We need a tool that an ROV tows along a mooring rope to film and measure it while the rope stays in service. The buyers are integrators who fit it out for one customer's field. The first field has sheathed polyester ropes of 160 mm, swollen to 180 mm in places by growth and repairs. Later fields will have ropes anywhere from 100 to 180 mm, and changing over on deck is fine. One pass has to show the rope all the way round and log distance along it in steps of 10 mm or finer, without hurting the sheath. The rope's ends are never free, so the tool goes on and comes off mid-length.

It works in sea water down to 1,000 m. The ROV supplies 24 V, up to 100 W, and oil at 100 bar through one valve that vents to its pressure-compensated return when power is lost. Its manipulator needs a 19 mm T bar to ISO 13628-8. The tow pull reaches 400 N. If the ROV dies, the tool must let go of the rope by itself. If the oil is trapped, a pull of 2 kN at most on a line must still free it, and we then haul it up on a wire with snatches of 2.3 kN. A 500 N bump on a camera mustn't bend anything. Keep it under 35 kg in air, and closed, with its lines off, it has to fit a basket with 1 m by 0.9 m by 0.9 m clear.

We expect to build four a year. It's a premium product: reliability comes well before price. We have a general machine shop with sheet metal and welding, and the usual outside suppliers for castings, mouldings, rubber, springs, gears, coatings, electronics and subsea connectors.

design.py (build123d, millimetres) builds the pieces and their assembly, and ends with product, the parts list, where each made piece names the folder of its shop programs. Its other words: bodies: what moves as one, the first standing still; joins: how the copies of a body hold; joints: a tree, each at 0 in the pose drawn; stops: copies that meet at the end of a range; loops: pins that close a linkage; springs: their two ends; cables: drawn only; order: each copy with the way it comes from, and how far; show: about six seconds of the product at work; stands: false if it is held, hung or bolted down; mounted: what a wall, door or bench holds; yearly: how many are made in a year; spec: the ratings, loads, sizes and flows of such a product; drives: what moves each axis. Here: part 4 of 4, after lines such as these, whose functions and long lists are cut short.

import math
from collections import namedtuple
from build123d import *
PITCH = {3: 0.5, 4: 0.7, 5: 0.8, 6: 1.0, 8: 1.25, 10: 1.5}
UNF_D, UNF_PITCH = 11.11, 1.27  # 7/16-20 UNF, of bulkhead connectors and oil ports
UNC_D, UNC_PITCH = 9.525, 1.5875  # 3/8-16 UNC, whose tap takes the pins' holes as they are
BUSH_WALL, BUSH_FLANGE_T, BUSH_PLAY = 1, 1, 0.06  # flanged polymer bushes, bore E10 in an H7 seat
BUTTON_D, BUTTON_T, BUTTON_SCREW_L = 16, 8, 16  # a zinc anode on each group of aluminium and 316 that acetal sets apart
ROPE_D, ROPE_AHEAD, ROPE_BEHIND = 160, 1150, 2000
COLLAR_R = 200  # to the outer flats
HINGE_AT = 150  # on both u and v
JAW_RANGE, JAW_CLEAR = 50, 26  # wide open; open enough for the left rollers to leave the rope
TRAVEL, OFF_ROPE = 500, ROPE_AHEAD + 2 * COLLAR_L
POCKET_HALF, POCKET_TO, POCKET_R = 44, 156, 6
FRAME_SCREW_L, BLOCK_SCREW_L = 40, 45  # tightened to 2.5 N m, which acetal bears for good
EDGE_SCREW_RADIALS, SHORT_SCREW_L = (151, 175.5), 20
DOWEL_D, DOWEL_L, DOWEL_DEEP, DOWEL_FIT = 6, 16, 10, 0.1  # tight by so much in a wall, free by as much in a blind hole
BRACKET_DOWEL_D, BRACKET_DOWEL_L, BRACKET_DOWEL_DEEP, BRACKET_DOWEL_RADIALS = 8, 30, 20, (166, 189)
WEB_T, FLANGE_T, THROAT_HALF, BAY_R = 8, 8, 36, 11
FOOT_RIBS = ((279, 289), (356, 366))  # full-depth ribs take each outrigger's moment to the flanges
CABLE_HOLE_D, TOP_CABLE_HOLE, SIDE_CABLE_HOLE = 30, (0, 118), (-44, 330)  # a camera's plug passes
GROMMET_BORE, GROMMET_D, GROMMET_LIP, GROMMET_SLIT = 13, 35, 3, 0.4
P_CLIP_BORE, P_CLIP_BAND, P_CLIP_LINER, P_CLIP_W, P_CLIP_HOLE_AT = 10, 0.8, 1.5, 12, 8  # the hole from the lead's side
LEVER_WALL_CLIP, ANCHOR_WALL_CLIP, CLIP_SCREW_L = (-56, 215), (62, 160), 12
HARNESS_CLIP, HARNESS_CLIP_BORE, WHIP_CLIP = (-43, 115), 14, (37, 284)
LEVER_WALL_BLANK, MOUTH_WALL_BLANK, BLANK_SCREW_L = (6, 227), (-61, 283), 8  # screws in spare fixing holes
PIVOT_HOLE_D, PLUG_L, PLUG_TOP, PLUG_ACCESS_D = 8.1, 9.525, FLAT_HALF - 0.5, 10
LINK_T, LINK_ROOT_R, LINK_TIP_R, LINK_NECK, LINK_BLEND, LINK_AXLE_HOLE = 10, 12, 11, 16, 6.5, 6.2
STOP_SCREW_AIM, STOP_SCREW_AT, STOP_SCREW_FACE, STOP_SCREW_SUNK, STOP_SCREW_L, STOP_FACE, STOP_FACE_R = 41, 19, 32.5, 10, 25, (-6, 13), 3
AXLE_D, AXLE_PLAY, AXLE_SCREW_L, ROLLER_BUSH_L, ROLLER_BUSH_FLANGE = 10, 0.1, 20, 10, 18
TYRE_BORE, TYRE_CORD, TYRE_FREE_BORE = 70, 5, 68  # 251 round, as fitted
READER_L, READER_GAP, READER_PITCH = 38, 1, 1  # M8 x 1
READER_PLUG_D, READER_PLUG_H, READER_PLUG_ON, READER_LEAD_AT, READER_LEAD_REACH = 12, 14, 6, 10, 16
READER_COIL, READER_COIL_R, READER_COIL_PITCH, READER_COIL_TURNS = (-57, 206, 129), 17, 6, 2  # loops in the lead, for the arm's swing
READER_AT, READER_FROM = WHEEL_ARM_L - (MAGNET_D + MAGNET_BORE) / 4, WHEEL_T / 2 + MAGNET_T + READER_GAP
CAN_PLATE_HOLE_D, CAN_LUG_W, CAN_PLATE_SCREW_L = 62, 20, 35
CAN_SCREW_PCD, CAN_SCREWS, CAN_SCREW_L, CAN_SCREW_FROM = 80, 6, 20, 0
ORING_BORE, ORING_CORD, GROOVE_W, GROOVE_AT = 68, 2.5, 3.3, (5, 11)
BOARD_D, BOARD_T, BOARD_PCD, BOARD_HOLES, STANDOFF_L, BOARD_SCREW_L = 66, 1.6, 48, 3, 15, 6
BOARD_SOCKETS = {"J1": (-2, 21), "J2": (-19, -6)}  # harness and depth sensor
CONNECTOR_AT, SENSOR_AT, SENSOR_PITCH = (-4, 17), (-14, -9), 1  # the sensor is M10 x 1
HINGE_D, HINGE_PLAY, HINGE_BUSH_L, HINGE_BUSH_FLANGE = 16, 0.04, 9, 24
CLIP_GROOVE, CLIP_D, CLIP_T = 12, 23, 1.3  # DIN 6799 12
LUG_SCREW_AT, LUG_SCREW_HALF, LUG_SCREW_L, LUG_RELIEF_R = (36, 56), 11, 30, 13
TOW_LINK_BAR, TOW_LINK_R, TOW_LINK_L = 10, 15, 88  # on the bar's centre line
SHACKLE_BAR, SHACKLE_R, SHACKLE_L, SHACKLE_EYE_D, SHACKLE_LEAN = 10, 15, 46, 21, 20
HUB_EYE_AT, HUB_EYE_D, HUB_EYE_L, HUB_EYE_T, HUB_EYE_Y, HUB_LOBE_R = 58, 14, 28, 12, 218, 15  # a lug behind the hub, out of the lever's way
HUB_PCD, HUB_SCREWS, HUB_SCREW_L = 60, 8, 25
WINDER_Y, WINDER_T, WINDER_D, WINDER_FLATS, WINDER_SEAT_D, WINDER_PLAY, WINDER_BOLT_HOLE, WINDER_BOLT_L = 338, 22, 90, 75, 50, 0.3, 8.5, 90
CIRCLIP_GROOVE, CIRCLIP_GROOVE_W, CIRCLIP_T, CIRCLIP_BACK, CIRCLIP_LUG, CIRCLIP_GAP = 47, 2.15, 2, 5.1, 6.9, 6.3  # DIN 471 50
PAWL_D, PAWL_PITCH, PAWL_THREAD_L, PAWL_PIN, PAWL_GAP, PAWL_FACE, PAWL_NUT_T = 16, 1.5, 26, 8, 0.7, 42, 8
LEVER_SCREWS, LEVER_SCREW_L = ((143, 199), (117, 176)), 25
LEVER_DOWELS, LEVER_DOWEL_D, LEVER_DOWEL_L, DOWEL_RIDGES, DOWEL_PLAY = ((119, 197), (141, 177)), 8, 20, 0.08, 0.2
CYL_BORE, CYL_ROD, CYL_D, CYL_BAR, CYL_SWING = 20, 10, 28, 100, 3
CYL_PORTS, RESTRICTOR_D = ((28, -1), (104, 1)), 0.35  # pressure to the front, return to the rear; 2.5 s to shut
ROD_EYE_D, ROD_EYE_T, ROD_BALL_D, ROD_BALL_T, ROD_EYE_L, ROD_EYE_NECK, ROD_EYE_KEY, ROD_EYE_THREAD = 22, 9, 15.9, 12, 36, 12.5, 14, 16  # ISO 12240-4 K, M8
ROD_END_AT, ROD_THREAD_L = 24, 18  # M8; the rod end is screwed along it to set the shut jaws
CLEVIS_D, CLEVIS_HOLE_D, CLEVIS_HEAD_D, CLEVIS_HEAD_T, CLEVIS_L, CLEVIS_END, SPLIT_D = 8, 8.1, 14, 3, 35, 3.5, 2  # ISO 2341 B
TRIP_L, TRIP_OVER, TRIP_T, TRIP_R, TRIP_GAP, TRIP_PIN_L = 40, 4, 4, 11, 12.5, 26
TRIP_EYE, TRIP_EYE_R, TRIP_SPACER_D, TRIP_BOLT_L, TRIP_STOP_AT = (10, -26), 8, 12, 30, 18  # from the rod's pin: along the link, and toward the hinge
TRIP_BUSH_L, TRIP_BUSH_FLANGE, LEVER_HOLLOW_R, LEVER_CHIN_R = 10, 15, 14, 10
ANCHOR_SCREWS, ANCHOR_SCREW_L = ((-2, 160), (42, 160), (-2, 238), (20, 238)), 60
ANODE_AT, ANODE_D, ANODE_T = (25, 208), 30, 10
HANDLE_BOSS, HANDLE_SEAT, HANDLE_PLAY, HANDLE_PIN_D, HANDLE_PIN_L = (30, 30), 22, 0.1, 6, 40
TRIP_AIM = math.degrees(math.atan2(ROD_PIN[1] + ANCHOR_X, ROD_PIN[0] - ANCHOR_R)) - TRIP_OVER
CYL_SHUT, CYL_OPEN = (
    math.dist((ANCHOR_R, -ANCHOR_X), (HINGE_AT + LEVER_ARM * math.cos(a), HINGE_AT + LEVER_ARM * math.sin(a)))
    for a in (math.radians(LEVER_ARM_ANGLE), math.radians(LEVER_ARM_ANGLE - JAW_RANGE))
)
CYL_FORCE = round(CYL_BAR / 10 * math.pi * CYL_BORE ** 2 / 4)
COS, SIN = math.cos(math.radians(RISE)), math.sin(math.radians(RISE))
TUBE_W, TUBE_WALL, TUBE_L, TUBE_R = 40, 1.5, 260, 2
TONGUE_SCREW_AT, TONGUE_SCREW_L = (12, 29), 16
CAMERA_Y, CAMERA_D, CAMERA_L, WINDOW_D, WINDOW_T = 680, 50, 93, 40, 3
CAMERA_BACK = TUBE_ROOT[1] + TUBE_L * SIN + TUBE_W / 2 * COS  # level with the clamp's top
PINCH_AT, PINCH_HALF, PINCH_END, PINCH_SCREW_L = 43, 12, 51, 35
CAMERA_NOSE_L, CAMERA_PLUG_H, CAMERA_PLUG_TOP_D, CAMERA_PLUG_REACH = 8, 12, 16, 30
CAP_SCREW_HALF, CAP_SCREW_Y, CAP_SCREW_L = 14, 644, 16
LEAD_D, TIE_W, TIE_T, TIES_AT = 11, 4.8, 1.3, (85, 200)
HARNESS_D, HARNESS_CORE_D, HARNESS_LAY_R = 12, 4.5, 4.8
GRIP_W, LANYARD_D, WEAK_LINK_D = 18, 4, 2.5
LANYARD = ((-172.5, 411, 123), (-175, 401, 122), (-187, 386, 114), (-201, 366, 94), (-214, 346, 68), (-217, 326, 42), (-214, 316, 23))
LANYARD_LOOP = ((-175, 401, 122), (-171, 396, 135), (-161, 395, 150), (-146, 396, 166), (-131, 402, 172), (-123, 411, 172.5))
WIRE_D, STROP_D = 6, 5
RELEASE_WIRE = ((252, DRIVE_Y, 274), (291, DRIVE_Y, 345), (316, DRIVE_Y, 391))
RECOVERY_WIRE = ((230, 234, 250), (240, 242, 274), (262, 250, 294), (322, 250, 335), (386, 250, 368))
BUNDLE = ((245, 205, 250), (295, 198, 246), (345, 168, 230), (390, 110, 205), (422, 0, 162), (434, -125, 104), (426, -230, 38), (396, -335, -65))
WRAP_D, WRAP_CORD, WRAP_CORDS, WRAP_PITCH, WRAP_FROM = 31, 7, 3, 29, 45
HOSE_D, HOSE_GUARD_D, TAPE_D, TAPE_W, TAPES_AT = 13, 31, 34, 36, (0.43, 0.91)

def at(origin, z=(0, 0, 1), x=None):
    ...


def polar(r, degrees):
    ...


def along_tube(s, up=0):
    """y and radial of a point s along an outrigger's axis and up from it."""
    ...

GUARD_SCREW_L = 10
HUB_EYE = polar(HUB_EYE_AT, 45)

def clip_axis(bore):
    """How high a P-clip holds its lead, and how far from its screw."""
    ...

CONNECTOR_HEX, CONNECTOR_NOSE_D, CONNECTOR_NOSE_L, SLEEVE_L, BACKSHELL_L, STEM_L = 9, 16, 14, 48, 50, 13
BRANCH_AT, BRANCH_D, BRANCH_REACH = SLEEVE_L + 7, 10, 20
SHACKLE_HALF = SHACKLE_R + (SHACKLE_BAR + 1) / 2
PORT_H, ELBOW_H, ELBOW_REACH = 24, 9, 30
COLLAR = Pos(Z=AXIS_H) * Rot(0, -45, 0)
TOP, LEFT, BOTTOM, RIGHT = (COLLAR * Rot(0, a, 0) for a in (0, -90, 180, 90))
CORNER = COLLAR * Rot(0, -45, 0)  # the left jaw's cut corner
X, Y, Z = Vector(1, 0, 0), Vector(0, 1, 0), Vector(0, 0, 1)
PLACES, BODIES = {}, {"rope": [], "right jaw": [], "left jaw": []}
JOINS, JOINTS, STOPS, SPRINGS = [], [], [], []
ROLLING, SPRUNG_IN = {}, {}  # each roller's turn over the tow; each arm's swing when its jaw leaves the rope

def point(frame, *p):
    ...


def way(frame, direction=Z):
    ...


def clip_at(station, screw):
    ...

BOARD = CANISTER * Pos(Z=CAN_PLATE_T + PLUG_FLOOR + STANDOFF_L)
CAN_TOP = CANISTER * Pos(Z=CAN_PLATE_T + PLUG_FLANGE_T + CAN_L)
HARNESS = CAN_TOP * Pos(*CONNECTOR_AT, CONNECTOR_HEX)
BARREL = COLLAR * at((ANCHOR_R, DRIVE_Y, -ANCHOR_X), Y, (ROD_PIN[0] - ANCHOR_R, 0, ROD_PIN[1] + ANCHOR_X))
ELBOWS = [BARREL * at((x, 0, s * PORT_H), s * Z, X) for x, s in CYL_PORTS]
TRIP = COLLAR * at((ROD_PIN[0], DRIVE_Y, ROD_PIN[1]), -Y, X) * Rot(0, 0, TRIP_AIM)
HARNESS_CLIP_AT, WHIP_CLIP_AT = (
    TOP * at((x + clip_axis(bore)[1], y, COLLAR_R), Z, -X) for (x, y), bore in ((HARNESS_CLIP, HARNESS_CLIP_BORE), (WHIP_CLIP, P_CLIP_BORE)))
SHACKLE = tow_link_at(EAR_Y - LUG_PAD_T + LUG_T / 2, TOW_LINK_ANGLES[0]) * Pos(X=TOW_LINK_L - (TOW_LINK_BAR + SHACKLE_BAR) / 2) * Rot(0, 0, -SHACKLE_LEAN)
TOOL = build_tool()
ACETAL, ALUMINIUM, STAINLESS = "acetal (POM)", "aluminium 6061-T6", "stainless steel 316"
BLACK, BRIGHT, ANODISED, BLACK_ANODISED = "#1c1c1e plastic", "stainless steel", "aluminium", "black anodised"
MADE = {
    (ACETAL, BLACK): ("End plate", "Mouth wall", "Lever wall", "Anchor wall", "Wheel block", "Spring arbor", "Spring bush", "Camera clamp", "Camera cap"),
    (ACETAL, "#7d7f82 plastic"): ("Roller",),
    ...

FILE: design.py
A4_FASTENERS = {
    "Frame screw, thread lock": f"ISO4762 M8x{FRAME_SCREW_L}", "Block screw, nylon patch": f"ISO4762 M8x{BLOCK_SCREW_L}",
    "Canister plate screw, thread lock": f"ISO4762 M8x{CAN_PLATE_SCREW_L}", "Lug screw, thread lock": f"ISO4762 M8x{LUG_SCREW_L}",
    "Anchor screw, thread lock": f"ISO4762 M8x{ANCHOR_SCREW_L}", "Lever screw, thread lock": f"ISO4762 M10x{LEVER_SCREW_L}", "Winding bolt": f"ISO4762 M8x{WINDER_BOLT_L}",
    "Cap screw M6, nylon patch": f"ISO4762 M6x{SHORT_SCREW_L}", "Pinch screw": f"ISO4762 M6x{PINCH_SCREW_L}", "Board screw, thread lock": f"ISO4762 M3x{BOARD_SCREW_L}",
    "Axle screw, thread lock": f"ISO7380 M6x{AXLE_SCREW_L}", "Tube screw, nylon patch": f"ISO7380 M6x{TONGUE_SCREW_L}",
    "Hub screw, nylon patch": f"ISO7380 M6x{HUB_SCREW_L}", "Clip screw, nylon patch": f"ISO7380 M5x{CLIP_SCREW_L}",
    "Guard screw, nylon patch": f"ISO7380 M4x{GUARD_SCREW_L}", "Canister screw, thread lock": f"ISO10642 M4x{CAN_SCREW_L}",
    "Camera cap screw, nylon patch": f"ISO7380 M5x{CAP_SCREW_L}", "Blanking screw, nylon patch": f"ISO7380 M6x{BLANK_SCREW_L}", "Stop screw, nylon patch": f"ISO4026 M5x{STOP_SCREW_L}",
    "Dowel": f"ISO2338 {DOWEL_D}x{DOWEL_L}", "Bracket dowel": f"ISO2338 {BRACKET_DOWEL_D}x{BRACKET_DOWEL_L}", "Winding nut": "ISO7040 M8",
    "Pinch washer": "ISO7089 M6", "Pinch nut": "ISO7040 M6", "Reader nut": "ISO4035 M8x1", "Rod nut": "ISO4035 M8", "Hinge clip": f"DIN6799 {CLIP_GROOVE}",
    "Trip bolt": f"ISO4762 M6x{TRIP_BOLT_L}", "Trip nut": "ISO7040 M6", "Anode screw, nylon patch": f"ISO7380 M4x{BUTTON_SCREW_L}", "Anode nut": "ISO10511 M4",
}


def bought(name, material, finish, grams, **more):
    return {"bought": name, "material": material, "finish": finish, "grams": grams, **more}


def thread(male, d, pitch, start, end):
    return {"male": male, "d": d, "pitch": pitch, "from": list(start), "to": list(end)}


def bush(d, length, flange, grams):
    return bought(f"flanged plain bush {d} x {d + 2 * BUSH_WALL} x {length}, flange {flange}, plastic", "PET with solid lubricant, for use under water", "#3a3a3c plastic", grams)


CAMERA = "subsea video camera 24 V 8 W with LED ring, view 37 degrees or more in water, 1000 m"
CYLINDER = f"two-port subsea hydraulic cylinder {CYL_BORE}/{CYL_ROD} x 50, stainless, 207 bar, 1000 m"
CONNECTOR = "wet-mate connector pair, 8 pins, 7/16-20 UNF bulkhead, with locking sleeve and branched back shell"
QUICK_LINK, SHACKLE_NAME = "long quick link 10 mm, stainless", "screw pin D shackle 10 mm, stainless"
PIECES = {
    **{name: {"folder": name.lower().replace(" ", "_"), "material": material, "finish": finish} for (material, finish), names in MADE.items() for name in names},
    **{name: {"bought": size, "material": STAINLESS, "finish": BRIGHT} for name, size in A4_FASTENERS.items()},
    "Washer": bought("small washer ISO7092 M8, A4", STAINLESS, BRIGHT, 1.5),
    "Pin plug, nylon patch": bought("socket set screw 3/8-16 UNC x 3/8, flat point, 316", STAINLESS, BRIGHT, 3.7, threads=[thread(True, UNC_D, UNC_PITCH, (0, 0, 0), (0, 0, -PLUG_L))]),
    "Lever dowel": bought(f"half-length grooved pin ISO8741 {LEVER_DOWEL_D} x {LEVER_DOWEL_L}, A4", STAINLESS, BRIGHT, 8),
    "Trip stop": bought(f"centre-grooved pin ISO8742 {LEVER_DOWEL_D} x {LEVER_DOWEL_L}, A4", STAINLESS, BRIGHT, 8),
    "P-clip": bought(f"P-clip {P_CLIP_BORE} mm, band {P_CLIP_W} wide, rubber-lined stainless steel, M5", STAINLESS, BRIGHT, 6.5),
    "Harness clip": bought(f"P-clip {HARNESS_CLIP_BORE} mm, band {P_CLIP_W} wide, rubber-lined stainless steel, M5", STAINLESS, BRIGHT, 8),
    "Handle pin": bought(f"slotted spring pin ISO 8752 {HANDLE_PIN_D} x {HANDLE_PIN_L}, heavy duty, stainless", STAINLESS, BRIGHT, 5.3),
    "Anode": bought(f"zinc disc anode {ANODE_D} x {ANODE_T}, for M6", "zinc", "zinc", 47),
    "Button anode": bought(f"zinc button anode {BUTTON_D} x {BUTTON_T}, for M4", "zinc", "zinc", 10),
    "Collar clip": bought(f"shaft circlip DIN 471 {WINDER_SEAT_D} x {CIRCLIP_T}, stainless", STAINLESS, BRIGHT, 10, flexible=True),
    "Pawl": bought(f"index plunger M{PAWL_D}x{PAWL_PITCH}, chamfered pin {PAWL_PIN}, travel {PAWL_PIN}, stainless", STAINLESS, BLACK, 70, threads=[thread(True, PAWL_D, PAWL_PITCH, (0, 0, 0), (0, 0, PAWL_THREAD_L))]),
    "Pawl nut": bought(f"thin nut ISO 8675 M{PAWL_D}x{PAWL_PITCH}, A4", STAINLESS, BRIGHT, 18, threads=[thread(False, PAWL_D, PAWL_PITCH, (0, 0, 0), (0, 0, PAWL_NUT_T))]),
    "Rod end": bought(f"female rod end M8, right-hand, bore {CLEVIS_D}, 10 kN, stainless, PTFE-lined", STAINLESS, BRIGHT, 42,
                      threads=[thread(False, 8, PITCH[8], (-ROD_EYE_L, 0, 0), (ROD_EYE_THREAD - ROD_EYE_L, 0, 0))]),
    "Rope grip": bought("wire rope grip 4 mm, stainless", STAINLESS, BRIGHT, 18),
    "Tow link nut": bought(QUICK_LINK, STAINLESS, BRIGHT, 18),  # screwed over the link's gate; no thread is drawn
    "Roller bush": bush(AXLE_D, ROLLER_BUSH_L, ROLLER_BUSH_FLANGE, 0.71),
    "Hinge bush": bush(HINGE_D, HINGE_BUSH_L, HINGE_BUSH_FLANGE, 1),
    "Trip bush": bush(CLEVIS_D, TRIP_BUSH_L, TRIP_BUSH_FLANGE, 0.55),
    "Trip pin": bought(f"clevis pin ISO2341 B {CLEVIS_D} x {TRIP_PIN_L}, A4", STAINLESS, BRIGHT, 13),
    "Clevis pin": bought(f"clevis pin ISO2341 B {CLEVIS_D} x {CLEVIS_L}, A4", STAINLESS, BRIGHT, 17),
    "Split pin": bought("opened split pin ISO1234 2 x 16, in 8 mm pin, A4", STAINLESS, BRIGHT, 0.4, flexible=True),
    "Short split pin": bought("opened split pin ISO1234 2 x 12, in 6 mm pin, A4", STAINLESS, BRIGHT, 0.3, flexible=True),
    "O-ring": {"bought": f"ORING {ORING_BORE}x{ORING_CORD}", "material": "rubber NBR"},
    "Tyre": bought(f"polyurethane ring, bore {TYRE_FREE_BORE}, cord {TYRE_CORD}", "polyurethane rubber", "black rubber", 5.5),  # drawn as it lies stretched on its wheel
    "Magnet ring": bought("multipole encoder ring 56 x 40 x 5, 32 poles, plastic-bonded ferrite", "ferrite", BLACK, 21),
    "Encoder reader": bought("two-channel Hall encoder reader M8 x 1, 3.3 V, potted, with connector, 1000 m", STAINLESS, BRIGHT, 15, threads=[thread(True, 8, READER_PITCH, (0, 0, 0), (0, 0, READER_L))]),
    "Reader plug": bought("right-angle screw-on subsea plug M8 x 1, 4 pins, moulded on its lead", "polyurethane", BLACK, 5, threads=[thread(False, 8, READER_PITCH, (0, 0, 0), (0, 0, READER_PLUG_ON))]),
    "Standoff": bought(f"board spacer M3 x {STANDOFF_L} with stud, brass", "brass", "brass", 3.2,
                       threads=[thread(True, 3, 0.5, (0, 0, 0), (0, 0, -6)), thread(False, 3, 0.5, (0, 0, STANDOFF_L), (0, 0, STANDOFF_L - 7))]),
    "Bulkhead connector": bought(CONNECTOR, STAINLESS, BRIGHT, 45, threads=[thread(True, UNF_D, UNF_PITCH, (0, 0, 0), (0, 0, -STEM_L))]),
    "Locking sleeve": bought(CONNECTOR, ACETAL, "#e09a30 plastic", 20),
    "Harness plug": bought(CONNECTOR, STAINLESS, BRIGHT, 70),
    "Depth sensor": bought("pressure sensor 160 bar M10 x 1, 3.3 V, with face seal", STAINLESS, BRIGHT, 17, threads=[thread(True, 10, SENSOR_PITCH, (0, 0, 0), (0, 0, -STEM_L))]),
    "Camera": bought(CAMERA, "anodised aluminium", "#23282c paint", 330),
    "Camera window": bought(CAMERA, "glass", "clear", 12),
    "Camera plug": bought("right-angle wet-mate plug, power and 75 ohm video, moulded on its lead", "polyurethane", BLACK, 25),
    "Grommet": bought(f"split cable grommet, hole {CABLE_HOLE_D}, wall {WEB_T}, bore {GROMMET_BORE}", "rubber EPDM", "black rubber", 10),
    "Cable tie": bought("cable tie 4.8 x 250, nylon, 220 N", "pa66", BLACK, 1.75, flexible=True),
    "Tow link": bought(QUICK_LINK, STAINLESS, BRIGHT, 122),
    "Shackle": bought(SHACKLE_NAME, STAINLESS, BRIGHT, 95, threads=[thread(False, SHACKLE_BAR, 1.5, (0, 0, -SHACKLE_HALF), (0, 0, SHACKLE_BAR + 1 - SHACKLE_HALF))]),
    "Shackle pin": bought(SHACKLE_NAME + ", pin", STAINLESS, BRIGHT, 39, threads=[thread(True, SHACKLE_BAR, 1.5, (0, 0, -2 * SHACKLE_HALF), (0, 0, SHACKLE_BAR + 3 - 2 * SHACKLE_HALF))]),
    "Cylinder barrel": bought(CYLINDER, STAINLESS, BRIGHT, 395, threads=[thread(False, UNF_D, UNF_PITCH, (x, 0, s * PORT_H), (x, 0, s * (PORT_H - 11))) for x, s in CYL_PORTS]),
    "Cylinder rod": bought(CYLINDER, STAINLESS, "chrome", 95, threads=[thread(True, 8, PITCH[8], (-ROD_END_AT, 0, 0), (-ROD_END_AT - ROD_THREAD_L, 0, 0))]),
    "Hose elbow": bought(f"hydraulic elbow 7/16-20 UNF with screened {RESTRICTOR_D} mm restrictor and swaged 1/4 inch hose end, 207 bar", STAINLESS, BRIGHT, 45,
                         threads=[thread(True, UNF_D, UNF_PITCH, (0, 0, 0), (0, 0, -9))]),
    "Mooring rope": {"bought": f"sheathed mooring rope {ROPE_D} mm", "material": "polyester", "finish": "#f0c070 plastic", "prop": True},
}
PIECES["Reader link"]["threads"] = [thread(False, 8, READER_PITCH, (READER_AT, 0, 0), (READER_AT, 0, LINK_T))]
PIECES["Winding collar"]["threads"] = [thread(False, PAWL_D, PAWL_PITCH, (PAWL_FACE, 0, WINDER_T / 2), (WINDER_SEAT_D / 2, 0, WINDER_T / 2))]

# ---------------------------------------------------------------- cables and lines

BLUE, WHITE, STEEL_WIRE = "#49c4ea plastic", "#dcdccc plastic", "stainless steel"


def via(body, frame, *points):
    """Points of a cable that move with a body; a point may bring its direction: (x, y, z, direction)."""
    return [(body, Vector(point(frame, *p[:3])), way(frame, p[3]) if len(p) > 3 else None) for p in points]


def cable(d, finish, route):
    through = []
    for k, (body, here, heading) in enumerate(route):
        before, after = route[max(k - 1, 0)][1], route[min(k + 1, len(route) - 1)][1]
        heading = Vector(heading) if heading else sum(((b - a).normalized() for a, b in ((before, here), (here, after)) if a != b), Vector())
        through.append([body, [round(c, 1) for c in here], [round(c, 3) for c in heading.normalized()]])
    return {"d": d, "finish": finish, "through": through}


BUNDLE_LINE = Edge.make_spline([Vector(p) for p in BUNDLE])
HOSE_BELOW = (WRAP_D + HOSE_GUARD_D) / 2


def bundle_frame(t):
    """z along the bundle of leads, x toward the hose that hangs under it."""
    along, down = BUNDLE_LINE % t, Vector(-1, 0, -1)
    return COLLAR * at(BUNDLE_LINE @ t, along, down - along * down.dot(along))


def along_bundle(x, y, start=0):
    return [p for k in range(start, 11) for p in via("right jaw", bundle_frame(k / 10), (x, y, 0, Z))]


def spiral_wrap(start):
    """One strand of the band that is wound round the leads."""
    quarters = int(4 * (BUNDLE_LINE.length - WRAP_FROM - WRAP_PITCH) / WRAP_PITCH)
    frames = [bundle_frame((start + WRAP_PITCH * k / 4) / BUNDLE_LINE.length) for k in range(quarters)]
    return cable(WRAP_CORD, "black rubber", [p for k, frame in enumerate(frames) for p in via("right jaw", frame, (*polar((WRAP_D - WRAP_CORD) / 2, 90 * k), 0))])


def band(d, finish, frame, width, jaw="right jaw"):
    return cable(d, finish, via(jaw, frame, (0, 0, -width / 2), (0, 0, width / 2)))


def camera_lead(jaw, station, side, whip, onward, lane):
    """A black whip from the camera's plug down its outrigger, spliced to a blue lead that takes one lane of the bundle."""
    x, down = side * (TUBE_W + LEAD_D) / 2, Vector(0, -COS, -SIN)
    plug = (0, CAMERA_Y - CAMERA_PLUG_REACH, CAMERA_BACK + CAMERA_PLUG_H, -Y)
    whip = via(jaw, station, plug, (side * 26, 598, 358), *[(x, *along_tube(s), down) for s in TIES_AT[::-1]]) + whip
    lead = cable(LEAD_D, BLUE, whip + onward + along_bundle(*polar(LEAD_D / math.sqrt(2), lane)))
    return {**lead, "finish": "black rubber", "through": lead["through"][:len(whip)]}, {**lead, "through": lead["through"][len(whip) - 1:]}


def twisted(route, r, lane):
    """One core of a twisted harness."""
    line = Edge.make_spline([p for _, p, _ in route], [Vector(route[0][2]), Vector(route[-1][2])], scale=False)
    steps, side, out = round(line.length / 20), Z, []
    for k in range(steps + 1):
        here, along = line @ (k / steps), line % (k / steps)
        side = (side - along * side.dot(along)).normalized()
        body = min(route, key=lambda p: (p[1] - here).length)[0]
        out.append((body, here + side.rotate(Axis((0, 0, 0), along), lane + 40 * k) * r, None))
    return out


def service_loop(start, socket, r, heading):
    """A turn of slack inside the canister, so that its shell lifts clear before the board is unplugged."""
    turn = [(*polar(r, heading + 60 * k), -STEM_L - 9 - k) for k in range(6)]
    return via("left jaw", CAN_TOP, (*start, -STEM_L, -Z), *turn) + via("left jaw", BOARD, (*BOARD_SOCKETS[socket], BOARD_T, -Z))


def through_clip(jaw, clip, sense):
    return via(jaw, clip, *[(0, s * sense * P_CLIP_W / 2, clip_axis(P_CLIP_BORE)[0], sense * Y) for s in (-1, 1)])

def reader_coil():
    quarters = range(4 * READER_COIL_TURNS + 1)
    return via("left jaw", CORNER * at(READER_COIL, X, -Z), *[(*polar(READER_COIL_R, 90 * k), READER_COIL_PITCH * k / 4, Vector(*polar(2 * math.pi * READER_COIL_R, 90 * k + 90), READER_COIL_PITCH).normalized()) for k in quarters])


def hub_loop(y, *onward):
    """A line that is spliced through the hub's eye."""
    eye = COLLAR * at((HINGE_AT + HUB_EYE[1], y, HINGE_AT + HUB_EYE[0]), Y, X + Z)
    splice = via("right jaw", eye, (HUB_EYE_L + 6, 0, 0))
    return splice + via("right jaw", eye, (14, -HUB_EYE_T, 0, -X), (0, 0, 0, Y), (14, HUB_EYE_T, 0, X)) + splice + via("right jaw", COLLAR, *onward)


def trip_strop():
    eye, r = TRIP * Pos(*TRIP_EYE) * Rot(0, 0, 65 - TRIP_AIM), (TRIP_SPACER_D + STROP_D) / 2
    splice = via("right jaw", COLLAR, RELEASE_WIRE[0])
    return splice + via("left jaw", eye, (0, r, 0, -X), (-r, 0, 0, -Y), (0, -r, 0, X)) + splice


def into_wall(jaw, station):
    x, y = SIDE_CABLE_HOLE
    return via(jaw, station, (x + 6, y + 48, 244), (x, y, COLLAR_R + GROMMET_LIP, -Z), (x, y, COLLAR_R - WEB_T, -Z), (x + 2, y - 15, 160), (x + 6, sum(FOOT_RIBS[0]) / 2, POCKET_TO - LEAD_D + 2, -Y))


HARNESS_TIES = (((-62, 120, 225), Y), ((132, 146, 250), (4, 2.6, 1)))
HARNESS_WAY = (via("left jaw", HARNESS, (0, 0, SLEEVE_L + BACKSHELL_L, Z))
               + via("left jaw", COLLAR, (-143, 198, 120), (-146, 166, 144), (-122, 126, 168), (-104, 86, 188), (-86, 54, 206), (-67, 80, 222), (-61, 160, 226), (-60, 235, 230), (-42, 262, 236), (-28, 228, 234), (-28, 170, 218))
               + via("left jaw", HARNESS_CLIP_AT, *[(0, s * P_CLIP_W, clip_axis(HARNESS_CLIP_BORE)[0]) for s in (-1, 1)])
               + via("left jaw", COLLAR, (-10, 76, 213), (30, 80, 221), (85, 116, 236), HARNESS_TIES[1][0], (172, 172, 258))
               + along_bundle(0, 0)[:1])
WHIP_MARKER = COLLAR * at((66, 246, 249), (3, 0, 5), X)
KNOT, TIE_POINT = (240, -200, 122), (385, -428, -48)
HOSE_END = via("right jaw", COLLAR, (374, -385, -88), (402, -412, -52), (455, -420, 0), (510, -425, 40), (530, -425, 62))

# Supply: one rail, 24 V 4 A from the ROV's fused survey port; oil at 100 bar from one valve that vents when it has no power.
# Cameras 1 to 4: 24 V, 0.35 A each, and video, by the four blue leads.
# Sensor board: 24 V, 30 mA, and RS-485 by the clear harness, through the bulkhead connector to J1; it makes 3.3 V, 1 A.
# Encoder reader: 3.3 V and two pulse inputs of the board, by its own plug and the coiled black lead from the harness plug's branch.
# Depth sensor: 3.3 V and an analogue input, by three wires to J2. The ROV's stop cuts both supplies.
# Cylinder: two hoses in the black guard. The rod's side is open to the ROV's compensated return, so depth puts no force on the piston.
# Tow rope and red tag line end in weak links of 1 kN, which spare the hinge ears; the two wires go to the ROV's recovery ring.
# The release wire is the shorter: it trips the link by a polyethylene strop. The recovery wire then takes the open tool by the hub's eye, 2.3 kN with snatch.
CABLES = [
    *camera_lead("left jaw", TOP, 1,
                 via("left jaw", COLLAR, (38, 385, 236), (47, 335, 214)) + through_clip("left jaw", WHIP_CLIP_AT, 1)
                 + via("left jaw", COLLAR, (53, 254, 220), (66, 246, 249, (3, 0, 5)), (105, 250, 269), (152, 250, 262)), [], 135),
    *camera_lead("left jaw", LEFT, -1, into_wall("left jaw", LEFT),
                 via("left jaw", COLLAR, (-147, 252, -18), (-144, 238, 30), (-122, 236, 90)) + through_clip("left jaw", clip_at(TOP, LEVER_WALL_CLIP), 1)
                 + via("left jaw", COLLAR, (-14, 166, 144), (-2, 126, 160), (*TOP_CABLE_HOLE, COLLAR_R - WEB_T, Z), (*TOP_CABLE_HOLE, COLLAR_R + GROMMET_LIP, Z),
                       (14, 116, 232), (52, 118, 251), (105, 136, 262), (165, 168, 270)), 225),
    *camera_lead("right jaw", BOTTOM, -1, into_wall("right jaw", BOTTOM),
                 via("right jaw", COLLAR, (70, 240, -138), (122, 170, -118)) + through_clip("right jaw", clip_at(RIGHT, ANCHOR_WALL_CLIP), -1)
                 + via("right jaw", COLLAR, (138, 126, 10), (130, 112, 95), (141, 112, 182), (158, 122, 230), (180, 152, 252), (210, 188, 250)), 315),
    *camera_lead("right jaw", RIGHT, -1, via("right jaw", COLLAR, (240, 375, 48), (222, 320, 115), (204, 268, 190)), via("right jaw", COLLAR, (208, 228, 235)), 45),
    *[spiral_wrap(WRAP_FROM + k * WRAP_CORD) for k in range(WRAP_CORDS)],
    *[band(WRAP_D, "black rubber", bundle_frame(0) * Pos(Z=k * 1.5 * TIE_W), TIE_W) for k in (-1, 0, 1)],
    *[band(HARNESS_CLIP_BORE + 2 * TIE_T, "black rubber", COLLAR * at(p, along), TIE_W, "left jaw") for p, along in HARNESS_TIES],
    band(LEAD_D + 2, STEEL_WIRE, WHIP_MARKER, P_CLIP_W, "left jaw"),  # the lead's marker band and its buckle
    band(8, STEEL_WIRE, WHIP_MARKER * at((-LEAD_D, 0, 0), X), P_CLIP_W, "left jaw"),
    cable(LANYARD_D, "black rubber", hub_loop(HUB_EYE_Y - 3.5, BUNDLE[0])),  # lashing: takes a pull off the plugs
    *[band(TAPE_D, "#a4a8a4 plastic", bundle_frame(t) * Pos(X=x), TAPE_W) for t in TAPES_AT for x in (0, HOSE_BELOW / 2, HOSE_BELOW)],
    cable(HARNESS_D, "clear", twisted(HARNESS_WAY, 0, 0)),
    cable(HARNESS_CORE_D, "black rubber", via("left jaw", HARNESS, (0, 0, CONNECTOR_NOSE_L, Z)) + twisted(HARNESS_WAY, 0, 0) + along_bundle(0, 0, 1)),
    *[cable(HARNESS_CORE_D, colour, twisted(HARNESS_WAY, HARNESS_LAY_R, 120 * k)) for k, colour in enumerate(("#c85060 plastic", "#3a9a88 plastic", "#d8dce0 plastic"))],
    cable(4, "black rubber", via("measuring arm", PLACES["Reader plug"][0], (READER_LEAD_REACH, 0, READER_LEAD_AT, X)) + reader_coil() + via("left jaw", COLLAR, (-105, 240, 58), (-100, 266, 75))
          + via("left jaw", HARNESS, (-BRANCH_REACH, 0, BRANCH_AT, X), (0, 0, BRANCH_AT - 2, X))),
    cable(4, "#c8323c plastic", service_loop(CONNECTOR_AT, "J1", 30, 135)),
    cable(2.5, "#c8323c plastic", service_loop(SENSOR_AT, "J2", 22, 250)),
    *[cable(HOSE_D, "black rubber", via("cylinder barrel", elbow, (ELBOW_REACH, 0, ELBOW_H, X)) + via("right jaw", COLLAR, *points) + along_bundle(HOSE_BELOW, lane, 1)[:1])
      for elbow, points, lane in zip(ELBOWS, (((234, 143, 78), (256, 176, 114), (256, 199, 160), (272, 199, 200)), ((212, 210, 150), (230, 214, 194), (262, 213, 216))), (HOSE_D / 2, -HOSE_D / 2))],
    cable(HOSE_GUARD_D, "black rubber", along_bundle(HOSE_BELOW, 0, 1) + HOSE_END),
    cable(18, "#b4d088 plastic", HOSE_END[-1:] + via("right jaw", COLLAR, (532, -428, 140), (525, -430, 255), (495, -430, 335))),
    cable(25, "#d0c030 plastic", along_bundle(0, 0, 10) + via("right jaw", COLLAR, (405, -335, -125), (450, -280, -125), (465, -230, -35), (462, -170, 85), (460, -90, 200), (480, -55, 275), (515, -40, 325))),
    band(TAPE_D, "#8cc8a8 plastic", COLLAR * at((461, -110, 170), (0, 2, 3)), TAPE_W),
    cable(14, "#b4d8b8 plastic", via("right jaw", COLLAR * at((455, -420, 0), (4, -0.3, 3)), *[(*polar(23, 90 * k), 16 * k - 45) for k in range(9)])),
    # The tow rope's taped eye, knot and standing part
    cable(18, WHITE, via("right jaw", COLLAR, KNOT, (226, -135, 145), (206, -70, 168), (208, -22, 200)) + via("right jaw", SHACKLE, (14, 8, -2 * SHACKLE_R - 1), (24, 16, -SHACKLE_R), (26, 0, 0, -Y))
          + via("right jaw", COLLAR, (245, -45, 228), (266, -95, 210), (281, -155, 175), (266, -195, 140), KNOT)),
    cable(18, WHITE, via("right jaw", COLLAR * at(KNOT, (0.3, -0.7, -0.5)), *[(*polar(15, 90 * k), 4 * k - 18) for k in range(10)])),
    cable(14, "#d0ccb0 plastic", via("right jaw", COLLAR, KNOT, (305, -330, 30), TIE_POINT)),
    cable(WEAK_LINK_D, WHITE, via("right jaw", COLLAR, TIE_POINT) + HOSE_END[1:2]),
    # Tag line, release wire, recovery wire and the canister's lanyard
    cable(16, "#b8c4b8 plastic", via("right jaw", PLACES["Tow link"][1], (TOW_LINK_L, 0, 0)) + via("right jaw", COLLAR, (225, 430, 286), (275, 430, 338))),
    cable(13, "#d83c28 plastic", via("right jaw", COLLAR, (275, 430, 338), (305, 430, 362), (343, 430, 378))),
    cable(WEAK_LINK_D, WHITE, via("right jaw", COLLAR, (343, 430, 378), (362, 430, 386))),
    cable(STROP_D, "black rubber", trip_strop()),
    cable(WIRE_D, STEEL_WIRE, via("right jaw", COLLAR, *RELEASE_WIRE)),
    cable(WIRE_D, STEEL_WIRE, hub_loop(HUB_EYE_Y + 2.5, *RECOVERY_WIRE)),
    cable(8, "#707870 plastic", via("right jaw", COLLAR, (225, 430, 280), (242, 320, 262), (246, 240, 266))),
    cable(LANYARD_D, STEEL_WIRE, via("left jaw", COLLAR, *LANYARD)),
    cable(LANYARD_D, STEEL_WIRE, via("left jaw", COLLAR, *LANYARD_LOOP)),
]

product = {
    "name": "Subsea mooring rope measurement tool",
    "yearly": 4,
    "pieces": PIECES,
    "bodies": BODIES,
    "joins": JOINS,
    "joints": JOINTS,
    "stops": STOPS,
    "loops": [{"between": ["cylinder rod", "left jaw"], "at": point(BARREL, CYL_SHUT, 0, 0), "axis": [0, 1, 0]}],
    "springs": SPRINGS,
    # The cylinder only shuts the jaw, with 105 N m left over the spring's 45; the spring opens it
    "drives": [{"joint": "jaw", "by": ["Cylinder barrel-1", "Cylinder rod-1"], "rated": 150, "peak": 150, "speed": 20}],
    "cables": CABLES,
    "order": TOOL.steps,
    # The rope, not a drive, moves the arms and turns the rollers; on a level rope the tool rides on its upper arms' springs, 1.5 below the middle
    "show": [
        {"move": {"jaw": JAW_CLEAR, **SPRUNG_IN}, "seconds": 0.7, "steady": True},
        {"move": {"jaw": JAW_RANGE}, "seconds": 0.7, "steady": True},
        {"move": {"jaw": JAW_CLEAR}, "seconds": 0.7, "steady": True},
        {"move": {"jaw": 0, **dict.fromkeys(SPRUNG_IN, 0)}, "seconds": 0.7, "steady": True},
        {"move": {"travel": TRAVEL, **ROLLING}, "light": True, "seconds": 3.2},
    ],
    "stands": False,
    "mounted": ["Mooring rope-1"],
    "spec": {
        "grams": 26000,
        "volts": 24,
        "depth_m": 1000,
        "work": [{"drive": "cylinder stroke", "by": "fluid", "out": "jaw", "travel": JAW_RANGE, "newtons": 80000, "rated": CYL_FORCE}],  # N mm on the jaw; the largest rope pushes back with about 68 N m
        "loads": [  # the tow, the pull that trips the link, and the recovery
            {"on": "Tow lug-1", "newtons": 400, "way": [0, -1, 0]},
            {"on": "Trip spacer-1", "newtons": 1100, "way": [0, 0, 1]},
            {"on": "Hub plate-1", "newtons": 2300, "way": [0, 0, 1]},
        ],
    },
}
